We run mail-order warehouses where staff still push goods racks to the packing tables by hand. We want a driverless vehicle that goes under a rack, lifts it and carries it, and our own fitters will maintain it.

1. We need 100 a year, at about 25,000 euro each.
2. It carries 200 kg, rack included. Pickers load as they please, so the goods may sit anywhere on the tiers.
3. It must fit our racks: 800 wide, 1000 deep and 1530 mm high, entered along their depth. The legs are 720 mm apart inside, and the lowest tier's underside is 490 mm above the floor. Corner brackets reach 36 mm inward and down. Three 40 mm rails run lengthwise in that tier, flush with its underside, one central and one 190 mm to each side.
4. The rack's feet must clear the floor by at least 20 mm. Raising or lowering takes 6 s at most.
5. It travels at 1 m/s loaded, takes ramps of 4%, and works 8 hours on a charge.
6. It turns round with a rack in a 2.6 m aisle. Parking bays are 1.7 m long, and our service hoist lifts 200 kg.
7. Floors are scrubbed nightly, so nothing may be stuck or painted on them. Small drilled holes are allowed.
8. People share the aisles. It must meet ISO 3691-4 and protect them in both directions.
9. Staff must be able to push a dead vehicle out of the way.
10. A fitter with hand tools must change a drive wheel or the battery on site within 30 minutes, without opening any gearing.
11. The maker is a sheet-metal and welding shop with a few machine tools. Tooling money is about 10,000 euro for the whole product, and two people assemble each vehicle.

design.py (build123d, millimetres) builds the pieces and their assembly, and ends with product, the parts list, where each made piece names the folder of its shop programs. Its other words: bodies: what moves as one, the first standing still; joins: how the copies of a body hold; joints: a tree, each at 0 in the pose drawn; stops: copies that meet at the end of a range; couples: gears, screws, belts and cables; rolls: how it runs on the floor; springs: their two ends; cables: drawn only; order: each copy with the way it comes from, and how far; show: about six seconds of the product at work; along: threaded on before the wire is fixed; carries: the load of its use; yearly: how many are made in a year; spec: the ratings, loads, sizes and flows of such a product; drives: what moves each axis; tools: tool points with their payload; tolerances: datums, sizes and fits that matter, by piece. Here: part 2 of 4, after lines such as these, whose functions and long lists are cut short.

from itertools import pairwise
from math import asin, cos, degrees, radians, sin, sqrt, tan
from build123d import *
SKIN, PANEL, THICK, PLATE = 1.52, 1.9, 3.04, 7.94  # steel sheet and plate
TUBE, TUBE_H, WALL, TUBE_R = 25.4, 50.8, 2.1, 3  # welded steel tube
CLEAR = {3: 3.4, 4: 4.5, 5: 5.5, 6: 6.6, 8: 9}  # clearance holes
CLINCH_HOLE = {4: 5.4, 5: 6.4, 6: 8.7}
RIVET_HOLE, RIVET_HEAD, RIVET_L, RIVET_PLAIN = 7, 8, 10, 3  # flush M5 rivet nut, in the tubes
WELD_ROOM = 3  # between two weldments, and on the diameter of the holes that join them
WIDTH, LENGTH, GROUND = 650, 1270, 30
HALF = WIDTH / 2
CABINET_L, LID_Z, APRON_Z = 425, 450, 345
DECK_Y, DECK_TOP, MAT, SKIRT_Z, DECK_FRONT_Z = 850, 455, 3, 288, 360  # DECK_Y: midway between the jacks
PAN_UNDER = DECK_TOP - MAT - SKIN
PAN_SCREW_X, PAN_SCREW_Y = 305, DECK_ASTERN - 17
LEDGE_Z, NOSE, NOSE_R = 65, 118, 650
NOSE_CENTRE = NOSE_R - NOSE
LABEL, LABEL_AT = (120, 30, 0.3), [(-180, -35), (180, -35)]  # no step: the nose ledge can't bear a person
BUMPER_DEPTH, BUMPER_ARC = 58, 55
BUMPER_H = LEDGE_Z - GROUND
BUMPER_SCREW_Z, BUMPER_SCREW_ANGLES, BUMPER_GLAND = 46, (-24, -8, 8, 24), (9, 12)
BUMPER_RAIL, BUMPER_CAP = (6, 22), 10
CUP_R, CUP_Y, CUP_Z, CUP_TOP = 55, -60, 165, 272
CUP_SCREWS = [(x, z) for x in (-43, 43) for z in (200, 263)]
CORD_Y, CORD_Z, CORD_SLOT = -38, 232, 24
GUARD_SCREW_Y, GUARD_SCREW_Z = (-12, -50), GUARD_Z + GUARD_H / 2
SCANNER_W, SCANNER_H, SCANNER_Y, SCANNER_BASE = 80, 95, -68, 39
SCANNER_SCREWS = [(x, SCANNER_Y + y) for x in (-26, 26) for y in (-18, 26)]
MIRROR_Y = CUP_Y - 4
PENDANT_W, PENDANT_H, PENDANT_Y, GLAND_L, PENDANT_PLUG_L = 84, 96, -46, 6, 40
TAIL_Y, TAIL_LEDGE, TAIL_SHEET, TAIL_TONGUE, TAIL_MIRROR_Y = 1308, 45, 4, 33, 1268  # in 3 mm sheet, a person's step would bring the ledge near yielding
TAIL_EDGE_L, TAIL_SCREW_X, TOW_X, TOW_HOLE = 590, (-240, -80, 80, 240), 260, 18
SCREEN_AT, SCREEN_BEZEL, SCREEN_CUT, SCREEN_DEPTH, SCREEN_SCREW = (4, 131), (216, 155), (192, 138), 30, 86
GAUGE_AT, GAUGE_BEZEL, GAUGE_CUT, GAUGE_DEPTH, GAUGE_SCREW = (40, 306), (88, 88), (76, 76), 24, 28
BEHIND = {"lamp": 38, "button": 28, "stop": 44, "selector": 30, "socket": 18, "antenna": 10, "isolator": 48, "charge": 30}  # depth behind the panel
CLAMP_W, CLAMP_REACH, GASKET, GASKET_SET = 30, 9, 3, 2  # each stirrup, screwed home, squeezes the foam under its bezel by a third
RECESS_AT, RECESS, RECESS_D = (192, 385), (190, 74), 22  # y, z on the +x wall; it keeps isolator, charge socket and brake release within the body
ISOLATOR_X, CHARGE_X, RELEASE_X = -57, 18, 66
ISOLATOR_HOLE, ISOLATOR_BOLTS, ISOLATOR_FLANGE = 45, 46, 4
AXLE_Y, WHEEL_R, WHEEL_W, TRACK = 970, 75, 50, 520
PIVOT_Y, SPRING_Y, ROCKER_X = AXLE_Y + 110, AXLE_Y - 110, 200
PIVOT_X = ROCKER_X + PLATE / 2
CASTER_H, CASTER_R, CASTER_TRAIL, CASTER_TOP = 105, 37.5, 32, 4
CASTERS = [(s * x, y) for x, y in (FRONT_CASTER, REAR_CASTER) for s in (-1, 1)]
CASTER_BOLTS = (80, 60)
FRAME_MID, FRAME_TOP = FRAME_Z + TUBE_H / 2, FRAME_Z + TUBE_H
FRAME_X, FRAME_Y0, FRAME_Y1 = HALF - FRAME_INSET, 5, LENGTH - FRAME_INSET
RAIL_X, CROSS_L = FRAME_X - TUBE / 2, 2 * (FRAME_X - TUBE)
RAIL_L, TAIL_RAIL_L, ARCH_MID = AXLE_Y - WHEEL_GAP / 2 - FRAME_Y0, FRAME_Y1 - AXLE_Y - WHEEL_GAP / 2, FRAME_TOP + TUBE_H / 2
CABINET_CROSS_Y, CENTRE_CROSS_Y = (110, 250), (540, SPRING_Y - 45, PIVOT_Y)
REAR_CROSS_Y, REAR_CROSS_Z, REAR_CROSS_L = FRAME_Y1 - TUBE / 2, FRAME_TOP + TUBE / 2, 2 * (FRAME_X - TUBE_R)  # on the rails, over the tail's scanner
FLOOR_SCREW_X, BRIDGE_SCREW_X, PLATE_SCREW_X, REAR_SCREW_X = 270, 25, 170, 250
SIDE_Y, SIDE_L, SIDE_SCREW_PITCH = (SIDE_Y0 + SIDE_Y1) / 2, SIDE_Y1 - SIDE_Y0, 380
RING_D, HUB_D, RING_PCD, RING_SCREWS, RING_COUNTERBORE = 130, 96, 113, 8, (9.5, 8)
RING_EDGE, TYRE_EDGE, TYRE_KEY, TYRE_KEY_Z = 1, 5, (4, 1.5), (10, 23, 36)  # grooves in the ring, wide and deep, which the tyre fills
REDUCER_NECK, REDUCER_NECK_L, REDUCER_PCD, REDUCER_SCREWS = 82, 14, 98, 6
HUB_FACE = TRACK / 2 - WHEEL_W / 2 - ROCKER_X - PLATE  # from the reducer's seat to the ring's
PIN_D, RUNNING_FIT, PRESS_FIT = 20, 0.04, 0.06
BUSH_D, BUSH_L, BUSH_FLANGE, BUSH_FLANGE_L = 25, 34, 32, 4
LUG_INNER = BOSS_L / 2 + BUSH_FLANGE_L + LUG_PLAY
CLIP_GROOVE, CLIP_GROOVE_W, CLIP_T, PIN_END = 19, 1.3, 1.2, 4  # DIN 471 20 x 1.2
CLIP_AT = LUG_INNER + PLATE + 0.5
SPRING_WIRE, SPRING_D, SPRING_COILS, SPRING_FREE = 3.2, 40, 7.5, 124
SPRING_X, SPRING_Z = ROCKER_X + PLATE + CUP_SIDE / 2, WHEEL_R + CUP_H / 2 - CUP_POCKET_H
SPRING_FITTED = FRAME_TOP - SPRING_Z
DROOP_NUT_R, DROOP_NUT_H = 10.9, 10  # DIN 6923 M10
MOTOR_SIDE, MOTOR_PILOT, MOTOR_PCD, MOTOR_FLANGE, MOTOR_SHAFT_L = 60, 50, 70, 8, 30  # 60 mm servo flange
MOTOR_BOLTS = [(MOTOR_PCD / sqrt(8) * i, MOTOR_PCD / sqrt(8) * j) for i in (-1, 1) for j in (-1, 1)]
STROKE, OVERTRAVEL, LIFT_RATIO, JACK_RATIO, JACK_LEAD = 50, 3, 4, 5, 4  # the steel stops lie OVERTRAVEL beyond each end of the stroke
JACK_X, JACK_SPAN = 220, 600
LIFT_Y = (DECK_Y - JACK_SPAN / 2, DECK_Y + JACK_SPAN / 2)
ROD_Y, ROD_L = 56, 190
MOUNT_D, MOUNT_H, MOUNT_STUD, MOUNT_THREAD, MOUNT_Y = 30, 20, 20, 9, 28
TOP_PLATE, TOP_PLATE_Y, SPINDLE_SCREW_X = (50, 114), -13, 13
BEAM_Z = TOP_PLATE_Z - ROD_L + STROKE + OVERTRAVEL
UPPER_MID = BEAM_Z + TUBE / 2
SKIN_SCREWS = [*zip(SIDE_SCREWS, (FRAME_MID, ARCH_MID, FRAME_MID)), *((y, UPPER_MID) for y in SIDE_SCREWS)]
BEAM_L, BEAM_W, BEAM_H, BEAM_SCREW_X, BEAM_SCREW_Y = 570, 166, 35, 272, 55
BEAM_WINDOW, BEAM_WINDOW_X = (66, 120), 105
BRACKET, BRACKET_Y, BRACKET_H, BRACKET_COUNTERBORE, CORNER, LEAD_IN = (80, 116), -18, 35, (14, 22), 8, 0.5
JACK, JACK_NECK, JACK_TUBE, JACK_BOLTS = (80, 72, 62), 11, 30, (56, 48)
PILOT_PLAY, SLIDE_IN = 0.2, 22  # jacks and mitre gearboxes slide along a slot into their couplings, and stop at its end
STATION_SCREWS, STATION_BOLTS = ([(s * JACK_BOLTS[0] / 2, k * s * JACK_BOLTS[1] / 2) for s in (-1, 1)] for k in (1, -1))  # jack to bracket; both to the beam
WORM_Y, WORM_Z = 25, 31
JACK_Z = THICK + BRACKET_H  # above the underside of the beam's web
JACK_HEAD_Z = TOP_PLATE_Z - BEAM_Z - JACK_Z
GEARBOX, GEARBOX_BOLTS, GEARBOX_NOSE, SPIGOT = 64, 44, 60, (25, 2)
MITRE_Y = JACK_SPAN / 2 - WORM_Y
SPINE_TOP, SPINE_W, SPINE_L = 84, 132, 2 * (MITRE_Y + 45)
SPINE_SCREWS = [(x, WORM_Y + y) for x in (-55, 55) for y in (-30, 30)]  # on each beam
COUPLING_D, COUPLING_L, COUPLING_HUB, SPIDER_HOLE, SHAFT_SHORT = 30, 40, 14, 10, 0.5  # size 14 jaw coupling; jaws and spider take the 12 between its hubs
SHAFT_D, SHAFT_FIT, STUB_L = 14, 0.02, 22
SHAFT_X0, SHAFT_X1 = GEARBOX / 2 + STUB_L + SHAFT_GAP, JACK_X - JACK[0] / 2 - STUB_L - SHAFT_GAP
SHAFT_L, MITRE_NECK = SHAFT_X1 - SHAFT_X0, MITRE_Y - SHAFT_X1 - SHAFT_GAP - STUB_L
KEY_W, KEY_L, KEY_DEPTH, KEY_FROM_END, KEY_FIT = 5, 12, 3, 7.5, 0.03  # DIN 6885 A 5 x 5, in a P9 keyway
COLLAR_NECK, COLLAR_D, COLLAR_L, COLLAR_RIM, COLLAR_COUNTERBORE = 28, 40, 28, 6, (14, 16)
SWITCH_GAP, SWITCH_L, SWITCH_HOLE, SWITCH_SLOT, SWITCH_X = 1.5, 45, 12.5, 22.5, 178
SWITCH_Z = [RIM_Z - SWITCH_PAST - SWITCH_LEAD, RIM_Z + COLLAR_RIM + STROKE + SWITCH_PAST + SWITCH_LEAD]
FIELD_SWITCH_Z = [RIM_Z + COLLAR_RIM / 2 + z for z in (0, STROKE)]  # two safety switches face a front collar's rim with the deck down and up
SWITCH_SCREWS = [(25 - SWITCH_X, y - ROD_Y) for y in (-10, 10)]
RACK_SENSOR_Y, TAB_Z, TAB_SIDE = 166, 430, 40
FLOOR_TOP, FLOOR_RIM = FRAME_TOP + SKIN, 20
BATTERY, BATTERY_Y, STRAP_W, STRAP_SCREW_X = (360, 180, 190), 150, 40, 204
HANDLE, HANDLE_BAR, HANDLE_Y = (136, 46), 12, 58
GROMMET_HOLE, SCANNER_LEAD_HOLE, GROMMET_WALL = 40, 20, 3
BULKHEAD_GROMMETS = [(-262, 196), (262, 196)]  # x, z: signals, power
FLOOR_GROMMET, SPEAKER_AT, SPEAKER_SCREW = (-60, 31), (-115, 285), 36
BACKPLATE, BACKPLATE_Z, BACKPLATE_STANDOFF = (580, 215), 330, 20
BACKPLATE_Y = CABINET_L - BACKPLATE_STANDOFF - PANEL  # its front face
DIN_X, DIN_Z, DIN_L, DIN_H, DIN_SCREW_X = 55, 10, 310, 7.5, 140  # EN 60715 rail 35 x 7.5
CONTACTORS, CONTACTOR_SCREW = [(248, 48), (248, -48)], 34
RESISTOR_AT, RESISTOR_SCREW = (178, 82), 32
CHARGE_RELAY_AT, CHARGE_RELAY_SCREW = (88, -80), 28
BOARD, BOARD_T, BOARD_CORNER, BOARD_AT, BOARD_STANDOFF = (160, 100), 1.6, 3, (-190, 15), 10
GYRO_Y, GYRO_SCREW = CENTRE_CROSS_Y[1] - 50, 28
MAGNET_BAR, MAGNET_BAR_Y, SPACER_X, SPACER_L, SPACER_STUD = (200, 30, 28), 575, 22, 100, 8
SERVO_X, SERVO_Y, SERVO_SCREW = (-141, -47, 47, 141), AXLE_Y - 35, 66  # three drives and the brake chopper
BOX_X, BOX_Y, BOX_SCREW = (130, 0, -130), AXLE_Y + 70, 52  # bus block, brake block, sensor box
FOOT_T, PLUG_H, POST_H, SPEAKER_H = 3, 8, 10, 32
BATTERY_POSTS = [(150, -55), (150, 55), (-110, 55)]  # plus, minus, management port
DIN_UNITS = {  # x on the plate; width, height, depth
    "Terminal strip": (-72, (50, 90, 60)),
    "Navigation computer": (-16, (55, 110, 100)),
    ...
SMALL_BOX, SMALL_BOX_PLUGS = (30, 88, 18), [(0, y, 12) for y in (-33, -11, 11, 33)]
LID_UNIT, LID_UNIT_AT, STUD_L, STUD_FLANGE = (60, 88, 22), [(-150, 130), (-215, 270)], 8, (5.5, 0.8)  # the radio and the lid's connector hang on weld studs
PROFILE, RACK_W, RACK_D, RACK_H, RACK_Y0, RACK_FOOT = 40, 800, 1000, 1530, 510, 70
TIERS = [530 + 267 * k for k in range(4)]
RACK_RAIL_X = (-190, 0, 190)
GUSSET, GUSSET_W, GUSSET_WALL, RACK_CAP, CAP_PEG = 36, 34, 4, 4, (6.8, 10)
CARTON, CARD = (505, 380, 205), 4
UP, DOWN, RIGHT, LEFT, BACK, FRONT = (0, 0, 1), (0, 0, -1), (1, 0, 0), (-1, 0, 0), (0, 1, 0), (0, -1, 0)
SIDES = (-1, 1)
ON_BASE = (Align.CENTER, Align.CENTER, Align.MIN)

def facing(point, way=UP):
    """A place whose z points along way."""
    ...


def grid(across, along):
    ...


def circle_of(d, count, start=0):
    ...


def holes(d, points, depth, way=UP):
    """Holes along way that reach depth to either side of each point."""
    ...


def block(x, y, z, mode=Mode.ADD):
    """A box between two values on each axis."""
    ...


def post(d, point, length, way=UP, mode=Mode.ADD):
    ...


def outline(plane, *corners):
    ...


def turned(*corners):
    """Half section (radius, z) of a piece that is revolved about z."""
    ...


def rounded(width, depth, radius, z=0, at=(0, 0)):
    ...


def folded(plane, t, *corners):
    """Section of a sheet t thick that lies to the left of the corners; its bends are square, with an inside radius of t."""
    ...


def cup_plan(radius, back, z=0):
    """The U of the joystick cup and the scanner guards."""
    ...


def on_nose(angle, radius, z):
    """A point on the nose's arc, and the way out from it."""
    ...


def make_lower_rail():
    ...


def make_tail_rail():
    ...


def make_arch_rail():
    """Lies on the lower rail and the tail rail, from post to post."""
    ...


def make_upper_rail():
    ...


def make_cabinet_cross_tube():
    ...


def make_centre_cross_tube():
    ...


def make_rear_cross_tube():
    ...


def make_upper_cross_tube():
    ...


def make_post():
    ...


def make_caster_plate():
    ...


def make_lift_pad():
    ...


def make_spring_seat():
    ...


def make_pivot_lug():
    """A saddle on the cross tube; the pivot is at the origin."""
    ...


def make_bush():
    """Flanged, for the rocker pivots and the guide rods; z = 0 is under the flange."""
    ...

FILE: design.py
def make_pivot_pin():
    with BuildPart() as pin:
        Cylinder((PIN_D - RUNNING_FIT) / 2, 2 * (CLIP_AT + CLIP_GROOVE_W + PIN_END))
        chamfer(pin.edges().filter_by(GeomType.CIRCLE), 1)
        for s in SIDES:
            near, far = s * CLIP_AT, s * (CLIP_AT + CLIP_GROOVE_W)
            revolve(turned((CLIP_GROOVE / 2, near), (PIN_D, near), (PIN_D, far), (CLIP_GROOVE / 2, far)), Axis.Z, mode=Mode.SUBTRACT)
    return pin.part


def make_suspension_spring():
    with BuildPart() as spring:
        Cylinder(SPRING_D / 2, SPRING_FITTED, align=ON_BASE)
        Hole(SPRING_D / 2 - SPRING_WIRE)
    return spring.part


def wheel_rim():
    """The line (radius, z) along which ring and tyre are bonded."""
    (width, depth), rim = TYRE_KEY, RING_D / 2
    grooves = [corner for z in TYRE_KEY_Z for corner in ((rim, z), (rim - depth, z), (rim - depth, z + width), (rim, z + width))]
    return [(rim - RING_EDGE, 0), (rim, RING_EDGE), *grooves, (rim, WHEEL_W - RING_EDGE), (rim - RING_EDGE, WHEEL_W)]


def make_tyre():
    """Polyurethane of 93 Shore A, cast and cured on the ring's grooved, blasted and primed rim."""
    with BuildPart() as tyre:
        revolve(turned(*wheel_rim(), (WHEEL_R, WHEEL_W), (WHEEL_R, 0)), Axis.Z)
        fillet(tyre.edges().filter_by(GeomType.CIRCLE).group_by(SortBy.RADIUS)[-1], TYRE_EDGE)
    return tyre.part


def make_wheel_ring():
    bore = HUB_D / 2
    with BuildPart() as ring:
        revolve(turned(*wheel_rim(), (bore, WHEEL_W), (bore, 0)), Axis.Z)
        chamfer(ring.edges().filter_by(GeomType.CIRCLE).group_by(SortBy.RADIUS)[0], RING_EDGE)
        with Locations((0, 0, WHEEL_W)), PolarLocations(RING_PCD / 2, RING_SCREWS):
            CounterBoreHole(CLEAR[5] / 2, RING_COUNTERBORE[0] / 2, RING_COUNTERBORE[1])
    return ring.part


# ================================================================ lift
def slide_slots(d, places, depth):
    """Slots that take a pilot of diameter d; each runs SLIDE_IN from its place (x, y) the given way."""
    with BuildSketch() as slots:
        for (x, y), way in places:
            SlotCenterPoint((x + way[0] * SLIDE_IN / 2, y + way[1] * SLIDE_IN / 2), (x, y), d + PILOT_PLAY)
    extrude(slots.sketch, depth, mode=Mode.SUBTRACT)


def make_lift_beam():
    """A channel, open downward; z = 0 is the underside of its web."""
    side, foot = BEAM_W / 2, THICK - BEAM_H
    with BuildPart() as beam:
        extrude(folded(Plane.YZ, THICK, (side, foot), (side, THICK), (-side, THICK), (-side, foot)), BEAM_L / 2, both=True)
        with GridLocations(2 * BEAM_SCREW_X, 2 * BEAM_SCREW_Y, 2, 2):
            Hole((8 + WELD_ROOM) / 2)
        slide_slots(JACK_TUBE, [((-JACK_X, 0), LEFT), ((JACK_X, 0), RIGHT)], THICK)
        with GridLocations(2 * JACK_X, 0, 2, 1):
            with Locations(*STATION_BOLTS):
                Hole(CLEAR[8] / 2)
            with Locations((0, -ROD_Y)):
                Hole((PIN_D + 2) / 2)
        with Locations(*SPINE_SCREWS):
            Hole(CLINCH_HOLE[5] / 2)
        with Locations(*SWITCH_SCREWS):
            Hole(CLEAR[5] / 2)
        for s in SIDES:
            extrude(rounded(*BEAM_WINDOW, 12, at=(s * BEAM_WINDOW_X, 0)), THICK, mode=Mode.SUBTRACT)
    return beam.part


def make_lift_spine():
    """A hat section from beam to beam, which holds all three gearboxes in line; z = 0 is under its feet."""
    side, foot, top = SPINE_TOP / 2 - PANEL, SPINE_W / 2, BRACKET_H - PANEL
    with BuildPart() as spine:
        extrude(folded(Plane.XZ, PANEL, (-foot, 0), (-side, 0), (-side, top), (side, top), (side, 0), (foot, 0)), SPINE_L / 2, both=True)
        Hole((SPIGOT[0] + PILOT_PLAY) / 2)
        slide_slots(SPIGOT[0], [((0, -MITRE_Y), FRONT), ((0, MITRE_Y), BACK)], BRACKET_H)
        with GridLocations(0, MITRE_Y, 1, 3), GridLocations(GEARBOX_BOLTS, GEARBOX_BOLTS, 2, 2):
            Hole(CLEAR[8] / 2)
        with Locations(*[(x, s * (JACK_SPAN / 2 - y)) for x, y in SPINE_SCREWS for s in SIDES]):
            Hole(CLEAR[5] / 2)
    return spine.part


def make_jack_bracket():
    """Centres the jack by its tube, and holds the rod's bush parallel to it."""
    pilot = (JACK_TUBE + PILOT_PLAY) / 2
    with BuildPart() as bracket:
        extrude(rounded(*BRACKET, CORNER, at=(0, BRACKET_Y)), BRACKET_H)
        for y, radius in ((0, pilot), (-ROD_Y, BUSH_D / 2)):
            with Locations((0, y, BRACKET_H)):
                CounterSinkHole(radius, radius + LEAD_IN, counter_sink_angle=90)
        with Locations(*STATION_BOLTS):
            Hole(CLEAR[8] / 2)
        with Locations(*[facing((x, y, 0), DOWN) for x, y in STATION_SCREWS]):
            CounterBoreHole(CLEAR[8] / 2, BRACKET_COUNTERBORE[0] / 2, BRACKET_COUNTERBORE[1])
    return bracket.part


def make_top_plate():
    """The rod floats in its clearance hole, and is tightened where the bush holds it."""
    with BuildPart() as plate:
        extrude(rounded(*TOP_PLATE, 8, at=(0, TOP_PLATE_Y)), PLATE)
        with Locations((0, -ROD_Y)):
            Hole(CLEAR[8] / 2)
        with GridLocations(2 * SPINDLE_SCREW_X, 0, 2, 1):  # two screws, so that the spindle can't turn
            Hole(CLEAR[6] / 2)
        with GridLocations(0, 2 * MOUNT_Y, 1, 2):
            Hole(8 / 2)
    return plate.part


def make_cross_shaft():
    with BuildPart() as shaft:
        Cylinder((SHAFT_D - SHAFT_FIT) / 2, SHAFT_L, rotation=(0, 90, 0))
        chamfer(shaft.edges().filter_by(GeomType.CIRCLE), 0.5)
        with BuildSketch(Plane.XY.offset(SHAFT_D / 2 - KEY_DEPTH)):
            with GridLocations(SHAFT_L - 2 * KEY_FROM_END, 0, 2, 1):
                SlotOverall(KEY_L - KEY_FIT, KEY_W - KEY_FIT)
        extrude(amount=KEY_DEPTH, mode=Mode.SUBTRACT)
    return shaft.part


def make_stop_collar():
    """Ends the stroke against the beam; its rim is the target of the lift and field switches. z = 0 is against the rod."""
    neck, rim, step = COLLAR_NECK / 2, COLLAR_D / 2, COLLAR_RIM - COLLAR_L
    with BuildPart() as collar:
        revolve(turned((0, 0), (neck, 0), (neck, step), (rim, step), (rim, -COLLAR_L), (0, -COLLAR_L)), Axis.Z)
        with Locations(facing((0, 0, -COLLAR_L), DOWN)):
            CounterBoreHole(CLEAR[8] / 2, COLLAR_COUNTERBORE[0] / 2, COLLAR_COUNTERBORE[1])
    return collar.part


def make_switch_bracket():
    """Hangs under a beam: the rear one holds the lift switches, the front one the field switches. The origin is at its outer corner."""
    with BuildPart() as bracket:
        extrude(folded(Plane.XZ, THICK, (40, 0), (0, 0), (0, SWITCH_Z[0] - 18)), 20, both=True)
        holes(CLINCH_HOLE[5], [(x + SWITCH_X, y + ROD_Y, 0) for x, y in SWITCH_SCREWS], 2 * THICK)
        with BuildSketch(Plane.YZ), Locations(*[(0, (a + b) / 2) for a, b in zip(SWITCH_Z, FIELD_SWITCH_Z)]):
            SlotOverall(SWITCH_SLOT, SWITCH_HOLE, rotation=90)
        extrude(amount=THICK, mode=Mode.SUBTRACT)
    return bracket.part


# ================================================================ bought: fasteners
CAP_HEAD = {4: (7, 3), 5: (8.5, 4), 6: (10, 5), 8: (13, 6)}  # ISO 4762: head, key
BUTTON_HEAD = {3: (5.7, 1.65, 2), 4: (7.6, 2.2, 2.5), 5: (9.5, 2.75, 3), 6: (10.5, 3.3, 4)}  # ISO 7380: head, height, key


def hexagon(across, z):
    with BuildSketch(Plane.XY.offset(z)) as sketch:
        RegularPolygon(across / 2, 6, major_radius=False)
    return sketch.sketch


def shank(d, length):
    tip = min(0.12 * d, 0.6)
    return [(0, -length), (d / 2 - tip, -length), (d / 2, tip - length)]


def make_cap_screw(d, length):
    head, key = CAP_HEAD[d]
    with BuildPart() as screw:
        revolve(turned(*shank(d, length), (d / 2, 0), (head / 2, 0), (head / 2, 0.9 * d), (0.45 * head, d), (0, d)), Axis.Z)
        extrude(hexagon(key, d), -0.55 * d, mode=Mode.SUBTRACT)
    return screw.part


def make_button_screw(d, length):
    head, height, key = BUTTON_HEAD[d]
    dome = [(head / 2, 0.15 * height), (0.45 * head, 0.4 * height), (0.22 * head, height), (0, height)]
    with BuildPart() as screw:
        revolve(turned(*shank(d, length), (d / 2, 0), (head / 2, 0), *dome), Axis.Z)
        extrude(hexagon(key, height), -0.6 * height, mode=Mode.SUBTRACT)
    return screw.part


def make_hexagon_bolt(d, length, across, height):
    with BuildPart() as bolt:
        revolve(turned(*shank(d, length), (d / 2, 0), (0, 0)), Axis.Z)
        extrude(hexagon(across, 0), height)
    return bolt.part


def make_nut(d, across, height):
    with BuildPart() as nut:
        extrude(hexagon(across, 0), height)
        Hole(d / 2)
    return nut.part


def make_flange_nut():
    with BuildPart() as nut:
        extrude(hexagon(15, 0), DROOP_NUT_H)
        revolve(turned((0, 0), (DROOP_NUT_R, 0), (DROOP_NUT_R, 1.5), (7, 3), (0, 3)), Axis.Z)
        Hole(10 / 2)
    return nut.part


def make_rivet_nut():  # the bulge that setting raises behind the wall is left off
    body, head = RIVET_HOLE / 2, RIVET_HEAD / 2
    with BuildPart() as nut:
        revolve(turned((2.5, -RIVET_L), (body, -RIVET_L), (body, body - head), (head, 0), (2.7, 0), (2.7, -RIVET_PLAIN), (2.5, -RIVET_PLAIN)), Axis.Z)
    return nut.part


def make_sleeve(outer, bore, length):
    """Washers, panel rings, standoffs and the rubber buffer."""
    with BuildPart() as sleeve:
        Cylinder(outer / 2, length, align=ON_BASE)
        Hole(bore / 2)
    return sleeve.part


def make_clinch_nut(d, outer, height):
    with BuildPart() as nut:
        Cylinder(outer / 2, height, align=ON_BASE)
        post(CLINCH_HOLE[d], (0, 0, 0), 0.9, DOWN)
        Hole(d / 2)
    return nut.part


def make_weld_stud():
    with BuildPart() as stud:
        revolve(turned(*shank(4, STUD_L), (2, 0), (0, 0)), Axis.Z)
        post(STUD_FLANGE[0], (0, 0, 0), STUD_FLANGE[1], DOWN)
    return stud.part


def make_spacer():
    """Tapped above, with a stud below."""
    with BuildPart() as spacer:
        extrude(hexagon(10, 0), -SPACER_L)
        post(5, (0, 0, -SPACER_L), SPACER_STUD, DOWN)
        holes(5, [(0, 0, 0)], 12)
    return spacer.part


def make_circlip():
    with BuildPart() as clip:
        with BuildSketch():
            Circle(12.1)
            with Locations((0, 11.5)):
                RectangleRounded(10, 5, 1.5)
            Circle(CLIP_GROOVE / 2, mode=Mode.SUBTRACT)
            Rectangle(2, 20, align=(Align.CENTER, Align.MIN), mode=Mode.SUBTRACT)
        extrude(amount=CLIP_T)
    return clip.part


def make_key():
    with BuildPart() as key:
        with BuildSketch():
            SlotOverall(KEY_L, KEY_W)
        extrude(amount=KEY_W)
    return key.part


def make_grommet(hole, t):
    neck, bore, lip = hole / 2, hole / 2 - GROMMET_WALL, hole / 2 + 1.2
    with BuildPart() as grommet:
        revolve(turned((bore, -2), (lip, -2), (lip, 0), (neck, 0), (neck, t), (lip, t), (lip, t + 2), (bore, t + 2)), Axis.Z)
    return grommet.part


# ================================================================ bought: running gear
def make_caster_top():
    with BuildPart() as top:
        extrude(rounded(100, 80, 8), -CASTER_TOP)
        post(62, (0, 0, -CASTER_TOP), 8, DOWN)
        post(14, (0, 0, -CASTER_TOP), 18, DOWN)
        with GridLocations(*CASTER_BOLTS, 2, 2):
            Hole(CLEAR[8] / 2)
    return top.part


def make_caster_fork():
    crown, axle = -CASTER_TOP - 8, CASTER_R - CASTER_H
    with BuildPart() as fork:
        post(62, (0, 0, crown), 10, DOWN)
        cheek = [(-22, crown - 6), (22, crown - 6), (CASTER_TRAIL + 12, axle), (CASTER_TRAIL + 6, axle - 11), (CASTER_TRAIL - 10, axle - 11)]
        for x in (-21, 17):
            extrude(outline(Plane.YZ.offset(x), *cheek), 4, RIGHT)
        post(10, (-24, CASTER_TRAIL, axle), 48, RIGHT)
        post(14.1, (0, 0, crown), 10, DOWN, Mode.SUBTRACT)
    return fork.part


def make_caster_wheel():
    with BuildPart() as wheel:
        Cylinder(CASTER_R, 32)
        fillet(wheel.edges().filter_by(GeomType.CIRCLE), 10)
        Cylinder(12, 33.6)
        Hole(10.1 / 2)
    return wheel.part


def shaft_key(point, along, out):
    """The key of a bought unit's 14 mm shaft."""
    with Locations(Plane(point, x_dir=along, z_dir=out).location):
        Box(KEY_L, KEY_W, SHAFT_D / 2 + KEY_W - KEY_DEPTH, align=ON_BASE)


def motor_plugs(length):
    """Power, encoder and brake: diameter, height above the axis, and place along it."""
    return (22, 42, -41), (18, 40, 11 - length), (14, 38, 38 - length)


def motor_case(length):
    """Servo motor with brake and encoder; the flange is at z = 0, the plugs stand on +y."""
    with BuildPart() as case:
        with BuildSketch() as section:
            Rectangle(MOTOR_SIDE, MOTOR_SIDE)
            chamfer(section.vertices(), 2)
        extrude(amount=-MOTOR_FLANGE)
        with BuildSketch(Plane.XY.offset(-MOTOR_FLANGE)):
            Rectangle(MOTOR_SIDE, MOTOR_SIDE)
            with GridLocations(MOTOR_SIDE, MOTOR_SIDE, 2, 2):
                RectangleRounded(23, 23, 6, mode=Mode.SUBTRACT)
        extrude(amount=MOTOR_FLANGE + 22 - length)
        post(54, (0, 0, 22 - length), 22, DOWN)  # encoder cap
        post(MOTOR_PILOT - 0.02, (0, 0, 0), 3)
        for across, height, z in motor_plugs(length):
            post(across, (0, 0, z), height, BACK)
        post(32, (0, 0, -12), length - 62, DOWN, Mode.SUBTRACT)
        post(SHAFT_D + 0.1, (0, 0, 3), length - 8, DOWN, Mode.SUBTRACT)
        holes(CLEAR[5], [(x, y, 0) for x, y in MOTOR_BOLTS], MOTOR_FLANGE)
    return case.part


def motor_rotor(length):
    with BuildPart() as rotor:
        post(SHAFT_D, (0, 0, MOTOR_SHAFT_L), MOTOR_SHAFT_L + length - 6, DOWN)
        post(31, (0, 0, -12.2), length - 62.4, DOWN)
        shaft_key((0, 0, MOTOR_SHAFT_L - KEY_FROM_END), UP, BACK)
    return rotor.part


def make_gear_input(length):
    """A reducer's input: a keyed hub for the motor's shaft, and its pinion. z = 0 is the motor's flange."""
    with BuildPart() as hub:
        post(28, (0, 0, 5), MOTOR_SHAFT_L)
        post(12, (0, 0, 5), length - 5)
        post(SHAFT_D, (0, 0, 0), MOTOR_SHAFT_L + 1, mode=Mode.SUBTRACT)
        block((-KEY_W / 2, KEY_W / 2), (0, SHAFT_D / 2 + 2.3), (0, MOTOR_SHAFT_L + 1), Mode.SUBTRACT)
    return hub.part


def make_hub_reducer():
    """The fixed part; z = 0 seats on the rocker."""
    neck = REDUCER_NECK_L
    with BuildPart() as case:
        post(REDUCER_NECK, (0, 0, 0), neck, DOWN)
        post(112, (0, 0, 0), HUB_FACE - 11)
        post(70, (0, 0, 0), HUB_FACE + 40)
        post(MOTOR_PILOT, (0, 0, -neck), 4, mode=Mode.SUBTRACT)
        post(28.1, (0, 0, -neck), MOTOR_SHAFT_L + 5.2, mode=Mode.SUBTRACT)
        Hole(12.1 / 2)
        holes(5, [(x, y, -neck) for x, y in MOTOR_BOLTS], 11)
        for x, y in circle_of(REDUCER_PCD, REDUCER_SCREWS):
            post(6, (x, y, 0), 11, mode=Mode.SUBTRACT)
    return case.part


def make_wheel_hub():
    """The reducer's turning housing; z = 0 seats the wheel ring."""
    with BuildPart() as hub:
        post(126, (0, 0, 0), 10.8, DOWN)
        post(HUB_D - 0.04, (0, 0, 0), WHEEL_W)
        post(80, (0, 0, WHEEL_W), 2)
        post(70.1, (0, 0, -11), 51.2, mode=Mode.SUBTRACT)
        with PolarLocations(RING_PCD / 2, RING_SCREWS):
            Hole(5 / 2)
    return hub.part


# ================================================================ bought: lift
def make_jack_housing():
    width, depth, height = JACK
    with BuildPart() as jack:
        extrude(rounded(width, depth, 3), height)
        post(44, (0, 0, height), JACK_NECK)
        post(JACK_TUBE, (0, 0, 0), JACK_Z + 40, DOWN)  # guards the screw's tail
        post(20.1, (0, 0, height + JACK_NECK), height + JACK_NECK + JACK_Z + 38, DOWN, Mode.SUBTRACT)
        post(40.4, (0, 0, WORM_Z - 10.2), 20.4, mode=Mode.SUBTRACT)
        post(SHAFT_D + 0.1, (-width / 2, WORM_Y, WORM_Z), width, RIGHT, Mode.SUBTRACT)
        holes(8, [(x, y, 0) for x, y in grid(*JACK_BOLTS)], 15)
    return jack.part


def make_jack_worm():
    """The jack's input shaft, along x, with a stub at each end."""
    end = JACK[0] / 2 + STUB_L
    with BuildPart() as worm:
        Cylinder(SHAFT_D / 2, 2 * end, rotation=(0, 90, 0))
        for s in SIDES:
            shaft_key((s * (end - KEY_FROM_END), 0, 0), RIGHT, UP)
    return worm.part


def make_jack_nut():
    """The worm wheel, which is the screw's nut."""
    with BuildPart() as wheel:
        revolve(turned((10.05, -10), (20, -10), (20, -6), (17.5, -3), (17.5, 3), (20, 6), (20, 10), (10.05, 10)), Axis.Z)
    return wheel.part


def make_jack_screw():
    """Tr20 x 4 with its head; z = 0 is under the top plate."""
    head = JACK_HEAD_Z - JACK[2] - JACK_NECK - OVERTRAVEL
    with BuildPart() as screw:
        post(40, (0, 0, 0), head, DOWN)
        post(20, (0, 0, 0), JACK_HEAD_Z + STROKE + OVERTRAVEL, DOWN)
        holes(6, [(s * SPINDLE_SCREW_X, 0, 0) for s in SIDES], 12)
    return screw.part


def make_lift_gearbox():
    """Bevel gearbox with a through shaft along x; the motor sits on +y."""
    half = GEARBOX / 2
    with BuildPart() as box:
        block((-half, half), (-half, half), (-WORM_Z, WORM_Z))
        post(SPIGOT[0], (0, 0, -WORM_Z), SPIGOT[1], DOWN)
        post(54, (0, half, 0), GEARBOX_NOSE - half, BACK)
        block((-MOTOR_SIDE / 2, MOTOR_SIDE / 2), (GEARBOX_NOSE - 12, GEARBOX_NOSE), (-MOTOR_SIDE / 2, MOTOR_SIDE / 2))
        post(MOTOR_PILOT, (0, GEARBOX_NOSE, 0), 4, FRONT, Mode.SUBTRACT)
        post(28.1, (0, GEARBOX_NOSE, 0), MOTOR_SHAFT_L + 5.2, FRONT, Mode.SUBTRACT)
        post(12.1, (0, GEARBOX_NOSE, 0), GEARBOX_NOSE, FRONT, Mode.SUBTRACT)
        holes(SHAFT_D + 0.1, [(0, 0, 0)], half, RIGHT)
        holes(36.4, [(0, 0, 0)], 10.2, RIGHT)
        holes(5, [(x, GEARBOX_NOSE, z) for x, z in MOTOR_BOLTS], 11, BACK)
        holes(8, [(x, y, -WORM_Z) for x, y in grid(GEARBOX_BOLTS, GEARBOX_BOLTS)], 15)
    return box.part


def make_mitre_gearbox():
    """With a through shaft along x and its input's bearing neck on +y; it mounts either way up."""
    half = GEARBOX / 2
    with BuildPart() as box:
        block((-half, half), (-half, half), (-WORM_Z, WORM_Z))
        post(SPIGOT[0], (0, 0, -WORM_Z - SPIGOT[1]), 2 * (WORM_Z + SPIGOT[1]))
        post(44, (0, half, 0), MITRE_NECK - half, BACK)
        post(SHAFT_D + 0.1, (0, 0, 0), MITRE_NECK, BACK, Mode.SUBTRACT)
        post(24.4, (0, 18.1, 0), 10.4, BACK, Mode.SUBTRACT)
        holes(SHAFT_D + 0.1, [(0, 0, 0)], half, RIGHT)
        holes(36.4, [(0, 0, 0)], 10.2, RIGHT)
        holes(8, [(x, y, s * WORM_Z) for x, y in grid(GEARBOX_BOLTS, GEARBOX_BOLTS) for s in SIDES], 15)
    return box.part


def make_mitre_input():
    end = MITRE_NECK + STUB_L
    with BuildPart() as shaft:
        post(SHAFT_D, (0, end, 0), end - 18.3, FRONT)
        post(24, (0, 18.3, 0), 10, BACK)
        shaft_key((0, end - KEY_FROM_END, 0), BACK, UP)
    return shaft.part


def make_gearbox_output():
    end = GEARBOX / 2 + STUB_L
    with BuildPart() as shaft:
        Cylinder(SHAFT_D / 2, 2 * end, rotation=(0, 90, 0))
        Cylinder(18, 20, rotation=(0, 90, 0))
        for s in SIDES:
            shaft_key((s * (end - KEY_FROM_END), 0, 0), RIGHT, UP)
    return shaft.part


def make_coupling():  # both clamp hubs and the spider are drawn as one
    jaws = COUPLING_L / 2 - COUPLING_HUB
    with BuildPart() as coupling:
        Cylinder(COUPLING_D / 2, COUPLING_L, rotation=(0, 90, 0))
        chamfer(coupling.edges().filter_by(GeomType.CIRCLE), 1)
        holes(SPIDER_HOLE, [(0, 0, 0)], jaws, RIGHT)
        for s in SIDES:
            post(SHAFT_D, (s * jaws, 0, 0), COUPLING_HUB, (s, 0, 0), Mode.SUBTRACT)
            block((s * jaws, s * COUPLING_L), (-KEY_W / 2, KEY_W / 2), (0, SHAFT_D / 2 + 2.3), Mode.SUBTRACT)
    return coupling.part


def make_guide_rod():
    with BuildPart() as rod:
        post(PIN_D - RUNNING_FIT, (0, 0, 0), ROD_L, DOWN)
        chamfer(rod.edges().filter_by(GeomType.CIRCLE), 1)
        holes(8, [(0, 0, 0), (0, 0, -ROD_L)], 18)
    return rod.part


def make_deck_mount():  # the rubber and its two steel discs, with a stud below and a thread above, are drawn as one
    with BuildPart() as mount:
        post(MOUNT_D, (0, 0, 0), MOUNT_H)
        post(8, (0, 0, 0), MOUNT_STUD, DOWN)
        holes(8, [(0, 0, MOUNT_H)], MOUNT_THREAD)
    return mount.part


def make_barrel_sensor():
    """Its face is at z = 0."""
    with BuildPart() as switch:
        post(12, (0, 0, 0), SWITCH_L, DOWN)
    return switch.part


# ================================================================ bought: nose and tail
def bumper_sweep(section):
    """Revolves a section, drawn on the centre plane, along the nose's arc."""
    axis = Axis((0, NOSE_CENTRE, 0), UP)
    revolve(section.rotate(axis, -BUMPER_ARC / 2), axis, BUMPER_ARC)


def edge_section(y, rail=False):
    """The rubber of a safety edge, or the dovetailed rail in it; its back lies at y, and it faces -y."""
    (depth, width), middle = BUMPER_RAIL, BUMPER_SCREW_Z - GROUND
    with BuildSketch(Plane.YZ) as section:
        if not rail:
            with Locations((y, 0)):
                Rectangle(BUMPER_DEPTH, BUMPER_H, align=(Align.MAX, Align.MIN))
            fillet(section.vertices().group_by(Axis.X)[0], 15)
        with Locations((y - depth / 2, middle)):
            Trapezoid(width, depth, 60, rotation=-90, mode=Mode.ADD if rail else Mode.SUBTRACT)
    return section.sketch


def make_bumper():
    with BuildPart() as bumper:
        bumper_sweep(edge_section(-NOSE))
    return bumper.part


def make_bumper_rail():
    rail_z = BUMPER_SCREW_Z - GROUND
    with BuildPart() as rail:
        bumper_sweep(edge_section(-NOSE, rail=True))
        post(BUMPER_GLAND[0], (0, -NOSE - 1, rail_z), BUMPER_GLAND[1] + 1, BACK)
        for angle in BUMPER_SCREW_ANGLES:
            point, way = on_nose(angle, NOSE_R, rail_z)
            holes(5, [point], 2 * BUMPER_RAIL[0], way)
    return rail.part


def make_tail_bumper():
    with BuildPart() as bumper:
        extrude(edge_section(0), TAIL_EDGE_L / 2, both=True)
        for s in SIDES:  # its ends are closed
            extrude(edge_section(0, rail=True).moved(Pos(s * TAIL_EDGE_L / 2, 0, 0)), BUMPER_CAP, (-s, 0, 0))
    return bumper.part

def make_tail_bumper_rail():
    rail_z = BUMPER_SCREW_Z - GROUND
    with BuildPart() as rail:
        extrude(edge_section(0, rail=True), TAIL_EDGE_L / 2 - BUMPER_CAP, both=True)
        post(BUMPER_GLAND[0], (0, 0, rail_z), BUMPER_GLAND[1], BACK)
        holes(5, [(x, 0, rail_z) for x in TAIL_SCREW_X], BUMPER_RAIL[0], BACK)
    return rail.part


def make_warning_label():
    with BuildPart() as label:
        extrude(rounded(*LABEL[:2], 3), LABEL[2])
    return label.part


def scanner_plan(z):
    with BuildSketch(Plane.XY.offset(z)) as sketch:
        with Locations((0, SCANNER_Y)):
            RectangleRounded(SCANNER_W, SCANNER_W + 4, 4)
        add(cup_plan(CUP_R - PANEL - 1.5, 0), mode=Mode.INTERSECT)
    return sketch.sketch


def make_scanner():
    front = SCANNER_Y - SCANNER_W / 2 - 2
    with BuildPart() as scanner:
        extrude(scanner_plan(0), SCANNER_BASE, UP)
        block((-5, 5), (front - 1, front + 1.5), (10, 24), Mode.SUBTRACT)  # digit display
        for x in (-12, -4, 4, 12):  # status lights
            post(4, (x, front + 1.5, 31), 4, FRONT, Mode.SUBTRACT)
        holes(5, [(x, y, 0) for x, y in SCANNER_SCREWS], 13)
    return scanner.part


def make_scanner_window():
    top = SCANNER_H - SCANNER_BASE
    with BuildPart() as head:
        extrude(scanner_plan(0), 18, UP)
        revolve(turned((0, 18), (36, 18), (44, top - 8), (44, top - 2), (42, top), (0, top)).moved(Pos(0, MIRROR_Y, 0)), Axis((0, MIRROR_Y, 0), UP))
    return head.part


def make_pendant():
    with BuildPart() as box:
        extrude(rounded(PENDANT_W, PENDANT_W, 10), PENDANT_H)
        fillet(box.edges().group_by(Axis.Z)[-1], 4)
        post(16, (PENDANT_W / 2, CORD_Y - PENDANT_Y, CORD_Z - CUP_Z - PANEL), GLAND_L, RIGHT)  # cord gland
    return box.part


def make_joystick():
    with BuildPart() as stick:
        revolve(turned((0, 0), (25, 0), (25, 4), (20, 7), (21, 10), (15, 13), (16, 16), (11, 20), (16, 34), (16, 49), (0, 49)), Axis.Z)
        with Locations((0, 0, 49)):
            Sphere(16, arc_size1=0, align=ON_BASE)
    return stick.part


# ================================================================ bought: controls; z = 0 is the panel's outer face
def panel_body(thread, length):
    """The threaded neck and the contact body behind a panel."""
    return [(0, -length), (thread / 2 - 1, -length), (thread / 2 - 1, -14), (thread / 2, -14), (thread / 2, 0)]


def make_lamp():
    with BuildPart() as lamp:
        revolve(turned(*panel_body(22, BEHIND["lamp"]), (20, 0), (20, 7), (16, 8), (16, 16), (0, 16)), Axis.Z)
        fillet(lamp.edges().group_by(Axis.Z)[-1], 4)
    return lamp.part


def make_lid_button():
    with BuildPart() as button:
        revolve(turned(*panel_body(22, BEHIND["button"]), (14, 0), (14, 1), (12.5, 2.5), (10, 2.5), (10, 1.5), (9.5, 1.5), (9.5, 3), (0, 3)), Axis.Z)
    return button.part


def make_stop_button():
    with BuildPart() as button:
        revolve(turned(*panel_body(22, BEHIND["stop"]), (14.5, 0), (14.5, 9), (10, 9), (10, 16), (18, 18), (18, 28), (0, 28)), Axis.Z)
        fillet(button.edges().group_by(Axis.Z)[-1], 5)
    return button.part


def make_selector():
    with BuildPart() as selector:
        revolve(turned(*panel_body(16, BEHIND["selector"]), (10, 0), (10, 7), (8, 9), (0, 9)), Axis.Z)
        extrude(rounded(6, 18, 2.5, 9), 11)
    return selector.part


def make_pendant_socket():
    with BuildPart() as socket:
        revolve(turned(*panel_body(16, BEHIND["socket"]), (9.5, 0), (9.5, 3), (6, 3), (6, 10), (0, 10)), Axis.Z)
    return socket.part


def make_pendant_plug():
    with BuildPart() as plug:
        revolve(turned((0, 10.5), (6, 10.5), (6, 3), (7.2, 3), (7.2, 13), (5.5, 15), (5.5, 30), (4, PENDANT_PLUG_L), (0, PENDANT_PLUG_L)), Axis.Z)
    return plug.part


def make_antenna():
    """On its SMA jack, with the whip folded toward -y."""
    stand, length = 22, 80
    with BuildPart() as antenna:
        post(6.35, (0, 0, 0), BEHIND["antenna"], DOWN)
        post(10, (0, 0, 0), stand)
        with Locations((0, 0, stand)):
            Sphere(5.4)
        with Locations(facing((0, 0, stand), FRONT)):
            Cone(5.2, 4, length, align=ON_BASE)
        fillet(antenna.edges().group_by(Axis.Y)[0], 3)
    return antenna.part


def instrument(bezel, cut, depth, screw, height, glass):
    """A panel instrument: bezel, recess for its glass, and a body with two tapped holes."""
    with BuildPart() as case:
        extrude(rounded(*bezel, 4, GASKET_SET), height - GASKET_SET)
        chamfer(case.edges().group_by(Axis.Z)[-1], 1)
        extrude(rounded(*glass, 2, height), -1.5, mode=Mode.SUBTRACT)
        extrude(rounded(cut[0] - 1, cut[1] - 1, 2, -depth), depth + GASKET_SET)
        holes(4, [(s * screw, 0, -depth) for s in SIDES], 12)
    return case.part


def make_pane(size, view=None):
    with BuildPart() as pane:
        extrude(rounded(*size, 2), -1.5)
        if view:
            extrude(rounded(*view, 2), -1.5, mode=Mode.SUBTRACT)
    return pane.part


def make_isolator():
    with BuildPart() as switch:
        extrude(rounded(60, 60, 6), ISOLATOR_FLANGE)
        post(ISOLATOR_HOLE - 1, (0, 0, 0), BEHIND["isolator"], DOWN)
        post(44, (0, 0, 0), 8)
        extrude(rounded(10, 40, 4, 8), 12)
        with GridLocations(ISOLATOR_BOLTS, ISOLATOR_BOLTS, 2, 2):
            Hole(CLEAR[4] / 2)
    return switch.part


def make_charge_socket():
    with BuildPart() as socket:
        revolve(turned(*panel_body(22, BEHIND["charge"]), (16, 0), (16, 3), (14, 3), (14, 15), (0, 15)), Axis.Z)
    return socket.part


# ================================================================ bought: electrics
def make_battery():
    length, depth, height = BATTERY
    with BuildPart() as battery:
        extrude(rounded(length, depth, 6), height)
        for x, y in BATTERY_POSTS:
            post(18, (x, y, height), POST_H)
        for s in SIDES:  # two carrying handles
            with BuildSketch(Plane.XZ.offset(s * HANDLE_Y)), Locations((0, height)):
                RectangleRounded(HANDLE[0], 2 * HANDLE[1], 2 * HANDLE_BAR)
                RectangleRounded(HANDLE[0] - 2 * HANDLE_BAR, 2 * (HANDLE[1] - HANDLE_BAR), HANDLE_BAR, mode=Mode.SUBTRACT)
            extrude(amount=HANDLE_BAR / 2, both=True)
    return battery.part


def make_din_rail():
    with BuildPart() as rail:
        half = [(13.5, 0), (13.5, DIN_H - 1), (17.5, DIN_H - 1), (17.5, DIN_H), (12.5, DIN_H), (12.5, 1)]
        extrude(outline(Plane.YZ, *half, *((-y, z) for y, z in reversed(half))), DIN_L / 2, both=True)
        with GridLocations(2 * DIN_SCREW_X, 0, 2, 1):
            Hole(CLEAR[4] / 2)
    return rail.part


def make_din_unit(width, height, depth):
    """A housing with its rail clip and a terminal step above and below; z = 0 lies on the rail."""
    with BuildPart() as unit:
        block((-width / 2, width / 2), (-height / 2, height / 2), (0, depth - 20))
        block((-width / 2, width / 2), (14 - height / 2, height / 2 - 14), (0, depth))
        for s in SIDES:
            clip = [(s * y, z) for y, z in ((17.5, 0), (17.5, -1), (16.9, -1), (17.5, -3), (19, -3), (19, 0))]
            extrude(outline(Plane.YZ, *clip), width / 2, both=True)
    return unit.part


def make_flanged_unit(size, screw, plugs=()):
    """A box on a foot with two holes on its y axis, and its sockets (x, y, d) on top."""
    width, length, height = size
    with BuildPart() as unit:
        extrude(rounded(width, 2 * screw + 14, 3), FOOT_T)
        extrude(rounded(width, length, 3), height)
        for x, y, d in plugs:
            post(d, (x, y, height), PLUG_H)
        with GridLocations(0, 2 * screw, 1, 2):
            Hole(CLEAR[4] / 2)
    return unit.part


def make_lid_unit(plugs=()):
    """Its foot is relieved for the flanges of the weld studs."""
    with BuildPart() as unit:
        add(make_flanged_unit(LID_UNIT, BOX_SCREW, plugs))
        holes(STUD_FLANGE[0] + 1, [(0, s * BOX_SCREW, 0) for s in SIDES], STUD_FLANGE[1] + 0.2)
    return unit.part


def make_magnet_bar():
    """Finds the reference magnets that are sunk in the floor along the route."""
    with BuildPart() as bar:
        extrude(rounded(*MAGNET_BAR[:2], 3), -MAGNET_BAR[2])
        holes(5, [(s * SPACER_X, 0, 0) for s in SIDES], SPACER_STUD + 2)
    return bar.part


def make_speaker():
    with BuildPart() as speaker:
        extrude(rounded(2 * SPEAKER_SCREW + 14, 62, 8), 12)
        post(58, (0, 0, 0), SPEAKER_H)
        post(48, (0, 0, 0), 5, mode=Mode.SUBTRACT)
        with GridLocations(2 * SPEAKER_SCREW, 0, 2, 1):
            Hole(4 / 2)
    return speaker.part


# ================================================================ the load
def profile_section(plane):
    """40 x 40 profile with four 8 mm slots."""
    with BuildSketch(plane) as sketch:
        Rectangle(PROFILE, PROFILE)
        with PolarLocations(PROFILE / 2, 4):
            Rectangle(20, 8, mode=Mode.SUBTRACT)
    return sketch.sketch


def corner_bracket():
    """Two legs between two webs, with a screw in each leg; it lies under a bar along +x, against an upright."""
    leg = GUSSET_WALL
    with BuildPart() as bracket:
        extrude(outline(Plane.XZ, (0, 0), (GUSSET, 0), (0, -GUSSET)), GUSSET_W / 2, both=True)
        block((leg, GUSSET), (leg - GUSSET_W / 2, GUSSET_W / 2 - leg), (-leg, -GUSSET), Mode.SUBTRACT)
        post(13, (PROFILE / 2, 0, -leg), 8, DOWN)
        post(13, (leg, 0, -PROFILE / 2), 8, RIGHT)
    return bracket.part


def make_rack_cap():
    with BuildPart() as cap:
        extrude(rounded(PROFILE, PROFILE, 3), RACK_CAP)
        post(CAP_PEG[0] + 0.04, (0, 0, 0), CAP_PEG[1], DOWN)
    return cap.part


def make_rack():
    """The origin is on the floor, under the middle of its front face."""
    x, half = (RACK_W - PROFILE) / 2, PROFILE / 2
    rows, bracket = (half, RACK_D - half), corner_bracket()
    with BuildPart() as rack:
        bars = []
        for s, y in [(s, y) for s in SIDES for y in rows]:
            bars.append(extrude(profile_section(Plane.XY.offset(RACK_FOOT).shift_origin((s * x, y, RACK_FOOT))), RACK_H - RACK_FOOT, mode=Mode.PRIVATE))
            foot = turned((0, 0), (34, 0), (34, 7), (12, 18), (10, 28), (6, 28), (6, RACK_FOOT), (0, RACK_FOOT))
            bars.append(revolve(foot, Axis.Z, mode=Mode.PRIVATE).moved(Pos(s * x, y, 0)))
            bars.append(extrude(hexagon(18, RACK_FOOT), -10, mode=Mode.PRIVATE).moved(Pos(s * x, y, 0)))  # lock nut
            inward = 1 if y == half else -1
            bars += [bracket.moved(Location((s * (x - half), y, top - PROFILE), (0, 0, 90 + 90 * s))) for top in TIERS]
            bars += [bracket.moved(Location((s * x, y + inward * half, top - PROFILE), (0, 0, 90 * inward))) for top in (*TIERS, RACK_H)]
        for top in TIERS:
            for y in rows:
                bars.append(extrude(profile_section(Plane.YZ.shift_origin((0, y, top - half))), x - half, both=True, mode=Mode.PRIVATE))
        rails = [(r, top) for top in TIERS for r in (-x, *RACK_RAIL_X, x)] + [(s * x, RACK_H) for s in SIDES]
        for r, top in rails:
            bars.append(extrude(profile_section(Plane.XZ.offset(-PROFILE).shift_origin((r, PROFILE, top - half))), 2 * PROFILE - RACK_D, mode=Mode.PRIVATE))
        add(bars)
        holes(CAP_PEG[0], [(s * x, y, RACK_H) for s in SIDES for y in rows], CAP_PEG[1] + 2)
    return rack.part


def make_carton():
    length, depth, height = CARTON
    with BuildPart() as carton:
        Box(length, depth, height, align=ON_BASE)
        offset(amount=-CARD, kind=Kind.INTERSECTION, openings=carton.faces().sort_by(Axis.Z)[-1])
        for s in SIDES:  # the flaps
            block((-length / 2, length / 2), (s, s * depth / 2), (height - CARD, height))
    return carton.part


# ================================================================ places
def framed(origin, x_way, z_way):
    return Plane(origin, x_dir=x_way, z_dir=z_way).location


def on_apron(spot, depth=0):
    return framed((spot[0], depth - PANEL, spot[1]), RIGHT, FRONT)


def on_lid(spot, depth=0):
    return Pos(*spot, LID_Z - depth)


def in_recess(x=0, depth=0):
    return framed((HALF - RECESS_D - depth, RECESS_AT[0] + x, RECESS_AT[1]), BACK, RIGHT)


def on_tail(spot, depth=0):
    return framed((spot[0], FRAME_Y1 + SKIN - depth, spot[1]), LEFT, BACK)


OVER, TURNED, NUT_H = Rot(180, 0, 0), Rot(0, 0, 180), 5
SIDE_OF = [Pos(-FRAME_X, SIDE_Y, 0) * TURNED, Pos(FRAME_X, SIDE_Y, 0)]
CASTER_AT = [Pos(x, y, CASTER_H) for x, y in CASTERS]
UNITS = [framed((s * (ROCKER_X + PLATE), AXLE_Y, WHEEL_R), (0, s, 0), (s, 0, 0)) for s in SIDES]
WHEELS = [unit * Pos(0, 0, HUB_FACE) for unit in UNITS]
DRIVE_MOTORS = [unit * Location((0, 0, -REDUCER_NECK_L), (0, 0, 90 * s)) for unit, s in zip(UNITS, SIDES)]  # plugs forward
PIVOTS = [framed((s * PIVOT_X, PIVOT_Y, WHEEL_R), BACK, RIGHT) for s in SIDES]
SPRINGS = [Pos(s * SPRING_X, SPRING_Y, 0) for s in SIDES]
HARNESS_TABS = [framed((x, y + TUBE / 2 + THICK, z), RIGHT, FRONT) for y, lanes in ((CENTRE_CROSS_Y[0], 2), (PIVOT_Y, 1)) for x, z in BULKHEAD_GROMMETS[:lanes]]
BEAMS = [Pos(0, LIFT_Y[0], BEAM_Z), Pos(0, LIFT_Y[1], BEAM_Z) * TURNED]
JACKS = [beam * Pos(s * JACK_X, 0, JACK_Z) for beam in BEAMS for s in SIDES]
JACK_HEADS = [jack * Pos(0, 0, JACK_HEAD_Z) for jack in JACKS]
RODS = [head * Pos(0, -ROD_Y, 0) for head in JACK_HEADS]
MOUNTS = [head * Pos(0, s * MOUNT_Y, PLATE) for head in JACK_HEADS for s in SIDES]
LINES = [*(beam * Pos(0, WORM_Y, JACK_Z + WORM_Z) for beam in BEAMS), Location((0, DECK_Y, BEAM_Z + JACK_Z + WORM_Z), (0, 0, 90))]  # front, rear, lengthwise
MITRES = [LINES[0], LINES[1] * Rot(0, 180, 0)]  # the rear one is turned over, so that all four jacks rise together
LIFT_MOTOR_AT = LINES[2] * framed((0, GEARBOX_NOSE, 0), RIGHT, FRONT)
SHAFTS = [line * Pos(s * (SHAFT_X0 + SHAFT_X1) / 2, 0, 0) for line in LINES for s in SIDES]
FIELD_SWITCHES, LIFT_SWITCHES = ([beam * facing((COLLAR_D / 2 + SWITCH_GAP - JACK_X, -ROD_Y, z), LEFT) for z in heights] for beam, heights in zip(BEAMS, (FIELD_SWITCH_Z, SWITCH_Z)))
RACK_SENSORS = [Pos(0, DECK_Y + s * RACK_SENSOR_Y, DECK_TOP - 2) for s in SIDES]
SWITCH_SEAT, SENSOR_SEAT = JACK_X - COLLAR_D / 2 - SWITCH_GAP - SWITCH_X, DECK_TOP - 2 - TAB_Z - THICK
SWITCH_SEATS = [(place, SWITCH_SEAT) for place in LIFT_SWITCHES] + [(place, SENSOR_SEAT) for place in RACK_SENSORS] + [(place, SWITCH_SEAT) for place in FIELD_SWITCHES]
BACKPLATE_AT = framed((0, BACKPLATE_Y + PANEL, BACKPLATE_Z), RIGHT, FRONT)
PLATE_FACE = BACKPLATE_AT * Pos(0, 0, PANEL)
ON_DIN = {name: PLATE_FACE * Pos(x, DIN_Z, DIN_H) for name, (x, _) in DIN_UNITS.items()}
BOARD_PLACE = BACKPLATE_AT * Pos(*BOARD_AT, BOARD_STANDOFF)
CONTACTOR_AT = [PLATE_FACE * Pos(*spot) for spot in CONTACTORS]
SERVO_AT = [Pos(x, SERVO_Y, FRAME_TOP + PANEL) for x in SERVO_X]
BUS_PLACE, BRAKE_PLACE, SENSOR_BOX_PLACE = [Pos(x, BOX_Y, FRAME_TOP + PANEL) * Rot(0, 0, 90) for x in BOX_X]
RESISTOR_PLACE, CHARGE_RELAY_PLACE = [PLATE_FACE * Pos(*at) * Rot(0, 0, 90) for at in (RESISTOR_AT, CHARGE_RELAY_AT)]
RADIO_PLACE, LID_PLUG_PLACE = [on_lid(at, PANEL) * OVER for at in LID_UNIT_AT]
SPACERS = [Pos(s * SPACER_X, MAGNET_BAR_Y, FRAME_TOP) for s in SIDES]
MAGNET_BAR_PLACE = Pos(0, MAGNET_BAR_Y, FRAME_TOP - SPACER_L)
GYRO_PLACE = Pos(0, GYRO_Y, FRAME_TOP + THICK)
BATTERY_PLACE = Pos(0, BATTERY_Y, FLOOR_TOP + SKIN)
SCANNERS = [Pos(0, 0, LEDGE_Z + PANEL), Pos(0, TAIL_MIRROR_Y + MIRROR_Y, LEDGE_Z) * TURNED]
TAIL_EDGE, PENDANT_PLACE = Pos(0, TAIL_Y, GROUND) * TURNED, Pos(0, PENDANT_Y, CUP_Z + PANEL)


def feet(places, screw):
    return [place * Pos(0, s * screw, 0) for place in places for s in SIDES]


def raised(places, z):
    return [place * Pos(0, 0, z) for place in places]


def both_sides(y, z):
    """Places for a side rail; the one on -x is turned over, so that its rivet nut looks outward."""
    return [Pos(-RAIL_X, y, z) * Rot(0, 180, 0), Pos(RAIL_X, y, z)]


def behind(places, t):
    return [place * Pos(0, 0, -t) * OVER for place in places]


# Screw seats: each lies on the face of the piece that holds the nut, and its z points to the screw's head.
SKIN_SEATS = [side * facing((0, s * y, z), RIGHT) for side, s in zip(SIDE_OF, SIDES) for y, z in SKIN_SCREWS]
COVER_SEATS = [on_tail((s * REAR_SCREW_X, z), SKIN) for z in (REAR_CROSS_Z, UPPER_MID) for s in SIDES]
CABINET_SEATS = [Pos(s * FLOOR_SCREW_X, y, FRAME_TOP) for y in CABINET_CROSS_Y for s in SIDES]
BRIDGE_SEATS = [Pos(s * BRIDGE_SCREW_X, y, FRAME_TOP) for y in CENTRE_CROSS_Y[:2] for s in SIDES]
DRIVE_PLATE_SEATS = [Pos(s * PLATE_SCREW_X, y, FRAME_TOP) for y in CENTRE_CROSS_Y[1:] for s in SIDES]
PAN_SEATS = [Pos(s * PAN_SCREW_X, DECK_Y + k * PAN_SCREW_Y, PAN_UNDER) for k in SIDES for s in SIDES]
GYRO_SEATS = feet([GYRO_PLACE], GYRO_SCREW)
SERVO_SEATS = feet(SERVO_AT, SERVO_SCREW) + feet([BUS_PLACE, BRAKE_PLACE, SENSOR_BOX_PLACE], BOX_SCREW)
STUD_SEATS = feet([RADIO_PLACE, LID_PLUG_PLACE], BOX_SCREW)
DIN_SEATS = [PLATE_FACE * Pos(DIN_X + s * DIN_SCREW_X, DIN_Z) for s in SIDES]
CONTACTOR_SEATS = feet(CONTACTOR_AT, CONTACTOR_SCREW) + feet([RESISTOR_PLACE], RESISTOR_SCREW) + feet([CHARGE_RELAY_PLACE], CHARGE_RELAY_SCREW)
GUARD_SEATS = [facing((s * (CUP_R - PANEL), y, GUARD_SCREW_Z), (s, 0, 0)) for s in SIDES for y in GUARD_SCREW_Y]
CUP_SEATS = [facing((x, 0, z), BACK) for x, z in CUP_SCREWS]
ISOLATOR_SEATS = [in_recess(ISOLATOR_X) * Pos(x, y) for x, y in grid(ISOLATOR_BOLTS, ISOLATOR_BOLTS)]
BRACKET_SEATS = [beam * Pos(x, y) for beam in BEAMS[::-1] for x, y in SWITCH_SCREWS]
SPINE_SEATS = [beam * Pos(x, y, THICK) for beam in BEAMS for x, y in SPINE_SCREWS]
BEAM_SEATS = [beam * Pos(x, y) for beam in BEAMS for x, y in grid(2 * BEAM_SCREW_X, 2 * BEAM_SCREW_Y)]
STIRRUPS = [on_lid(SCREEN_AT, SCREEN_DEPTH + PANEL), on_lid(GAUGE_AT, GAUGE_DEPTH + PANEL)]


if __name__ == "__main__":
    m4_short, m4, m4_long, m5, m5_long = (make_button_screw(*size) for size in ((4, 6), (4, 8), (4, 12), (5, 8), (5, 12)))
    m4_nut, rivet_nut = make_clinch_nut(4, 7.9, 2), make_rivet_nut()
    m5_cap, m6_cap, m8_cap, m8_long = make_cap_screw(5, 16), make_cap_screw(6, 10), make_cap_screw(8, 12), make_cap_screw(8, 50)
    bush, lid_button, selector, m8_25 = make_bush(), make_lid_button(), make_selector(), make_cap_screw(8, 25)
    small_box = make_flanged_unit(SMALL_BOX, BOX_SCREW, SMALL_BOX_PLUGS)

    def every(places, piece):
        return [place * piece for place in places]

    assembly = Compound(children=[
        *every(both_sides(FRAME_Y0, FRAME_MID), make_lower_rail()),  # Lower rail
        *every(both_sides(DECK_Y, ARCH_MID), make_arch_rail()),  # Arch rail
        *every(both_sides(FRAME_Y1, FRAME_MID), make_tail_rail()),  # Tail rail
        *every([Pos(0, y, FRAME_MID) for y in CABINET_CROSS_Y], make_cabinet_cross_tube()),  # Cabinet cross tube
        *every([Pos(0, y, FRAME_MID) for y in CENTRE_CROSS_Y], make_centre_cross_tube()),  # Centre cross tube
        Pos(0, REAR_CROSS_Y, REAR_CROSS_Z) * make_rear_cross_tube(),  # Rear cross tube-1
        *every([CASTER_AT[0] * TURNED, CASTER_AT[1]], make_caster_plate()),  # Caster plate
        *every([pivot * Pos(0, 0, z) for pivot in PIVOTS for z in (-LUG_INNER - PLATE, LUG_INNER)], make_pivot_lug()),  # Pivot lug
        *every([SPRINGS[0] * Pos(0, 0, FRAME_TOP + PLATE) * Rot(0, 180, 0), SPRINGS[1] * Pos(0, 0, FRAME_TOP)], make_spring_seat()),  # Spring seat
        *every([Pos(s * RAIL_X, y, FRAME_TOP) for y in LIFT_Y for s in SIDES], make_post()),  # Post
        *every([Pos(s * BEAM_SCREW_X, y, BEAM_Z - PLATE) * Rot(0, 0, 180 * (s < 0)) for y in LIFT_Y for s in SIDES], make_lift_pad()),  # Lift pad
        *every([side * Pos(-TUBE / 2, 0, UPPER_MID) for side in SIDE_OF], make_upper_rail()),  # Upper rail
        Pos(0, REAR_CROSS_Y, UPPER_MID) * make_upper_cross_tube(),  # Upper cross tube-1
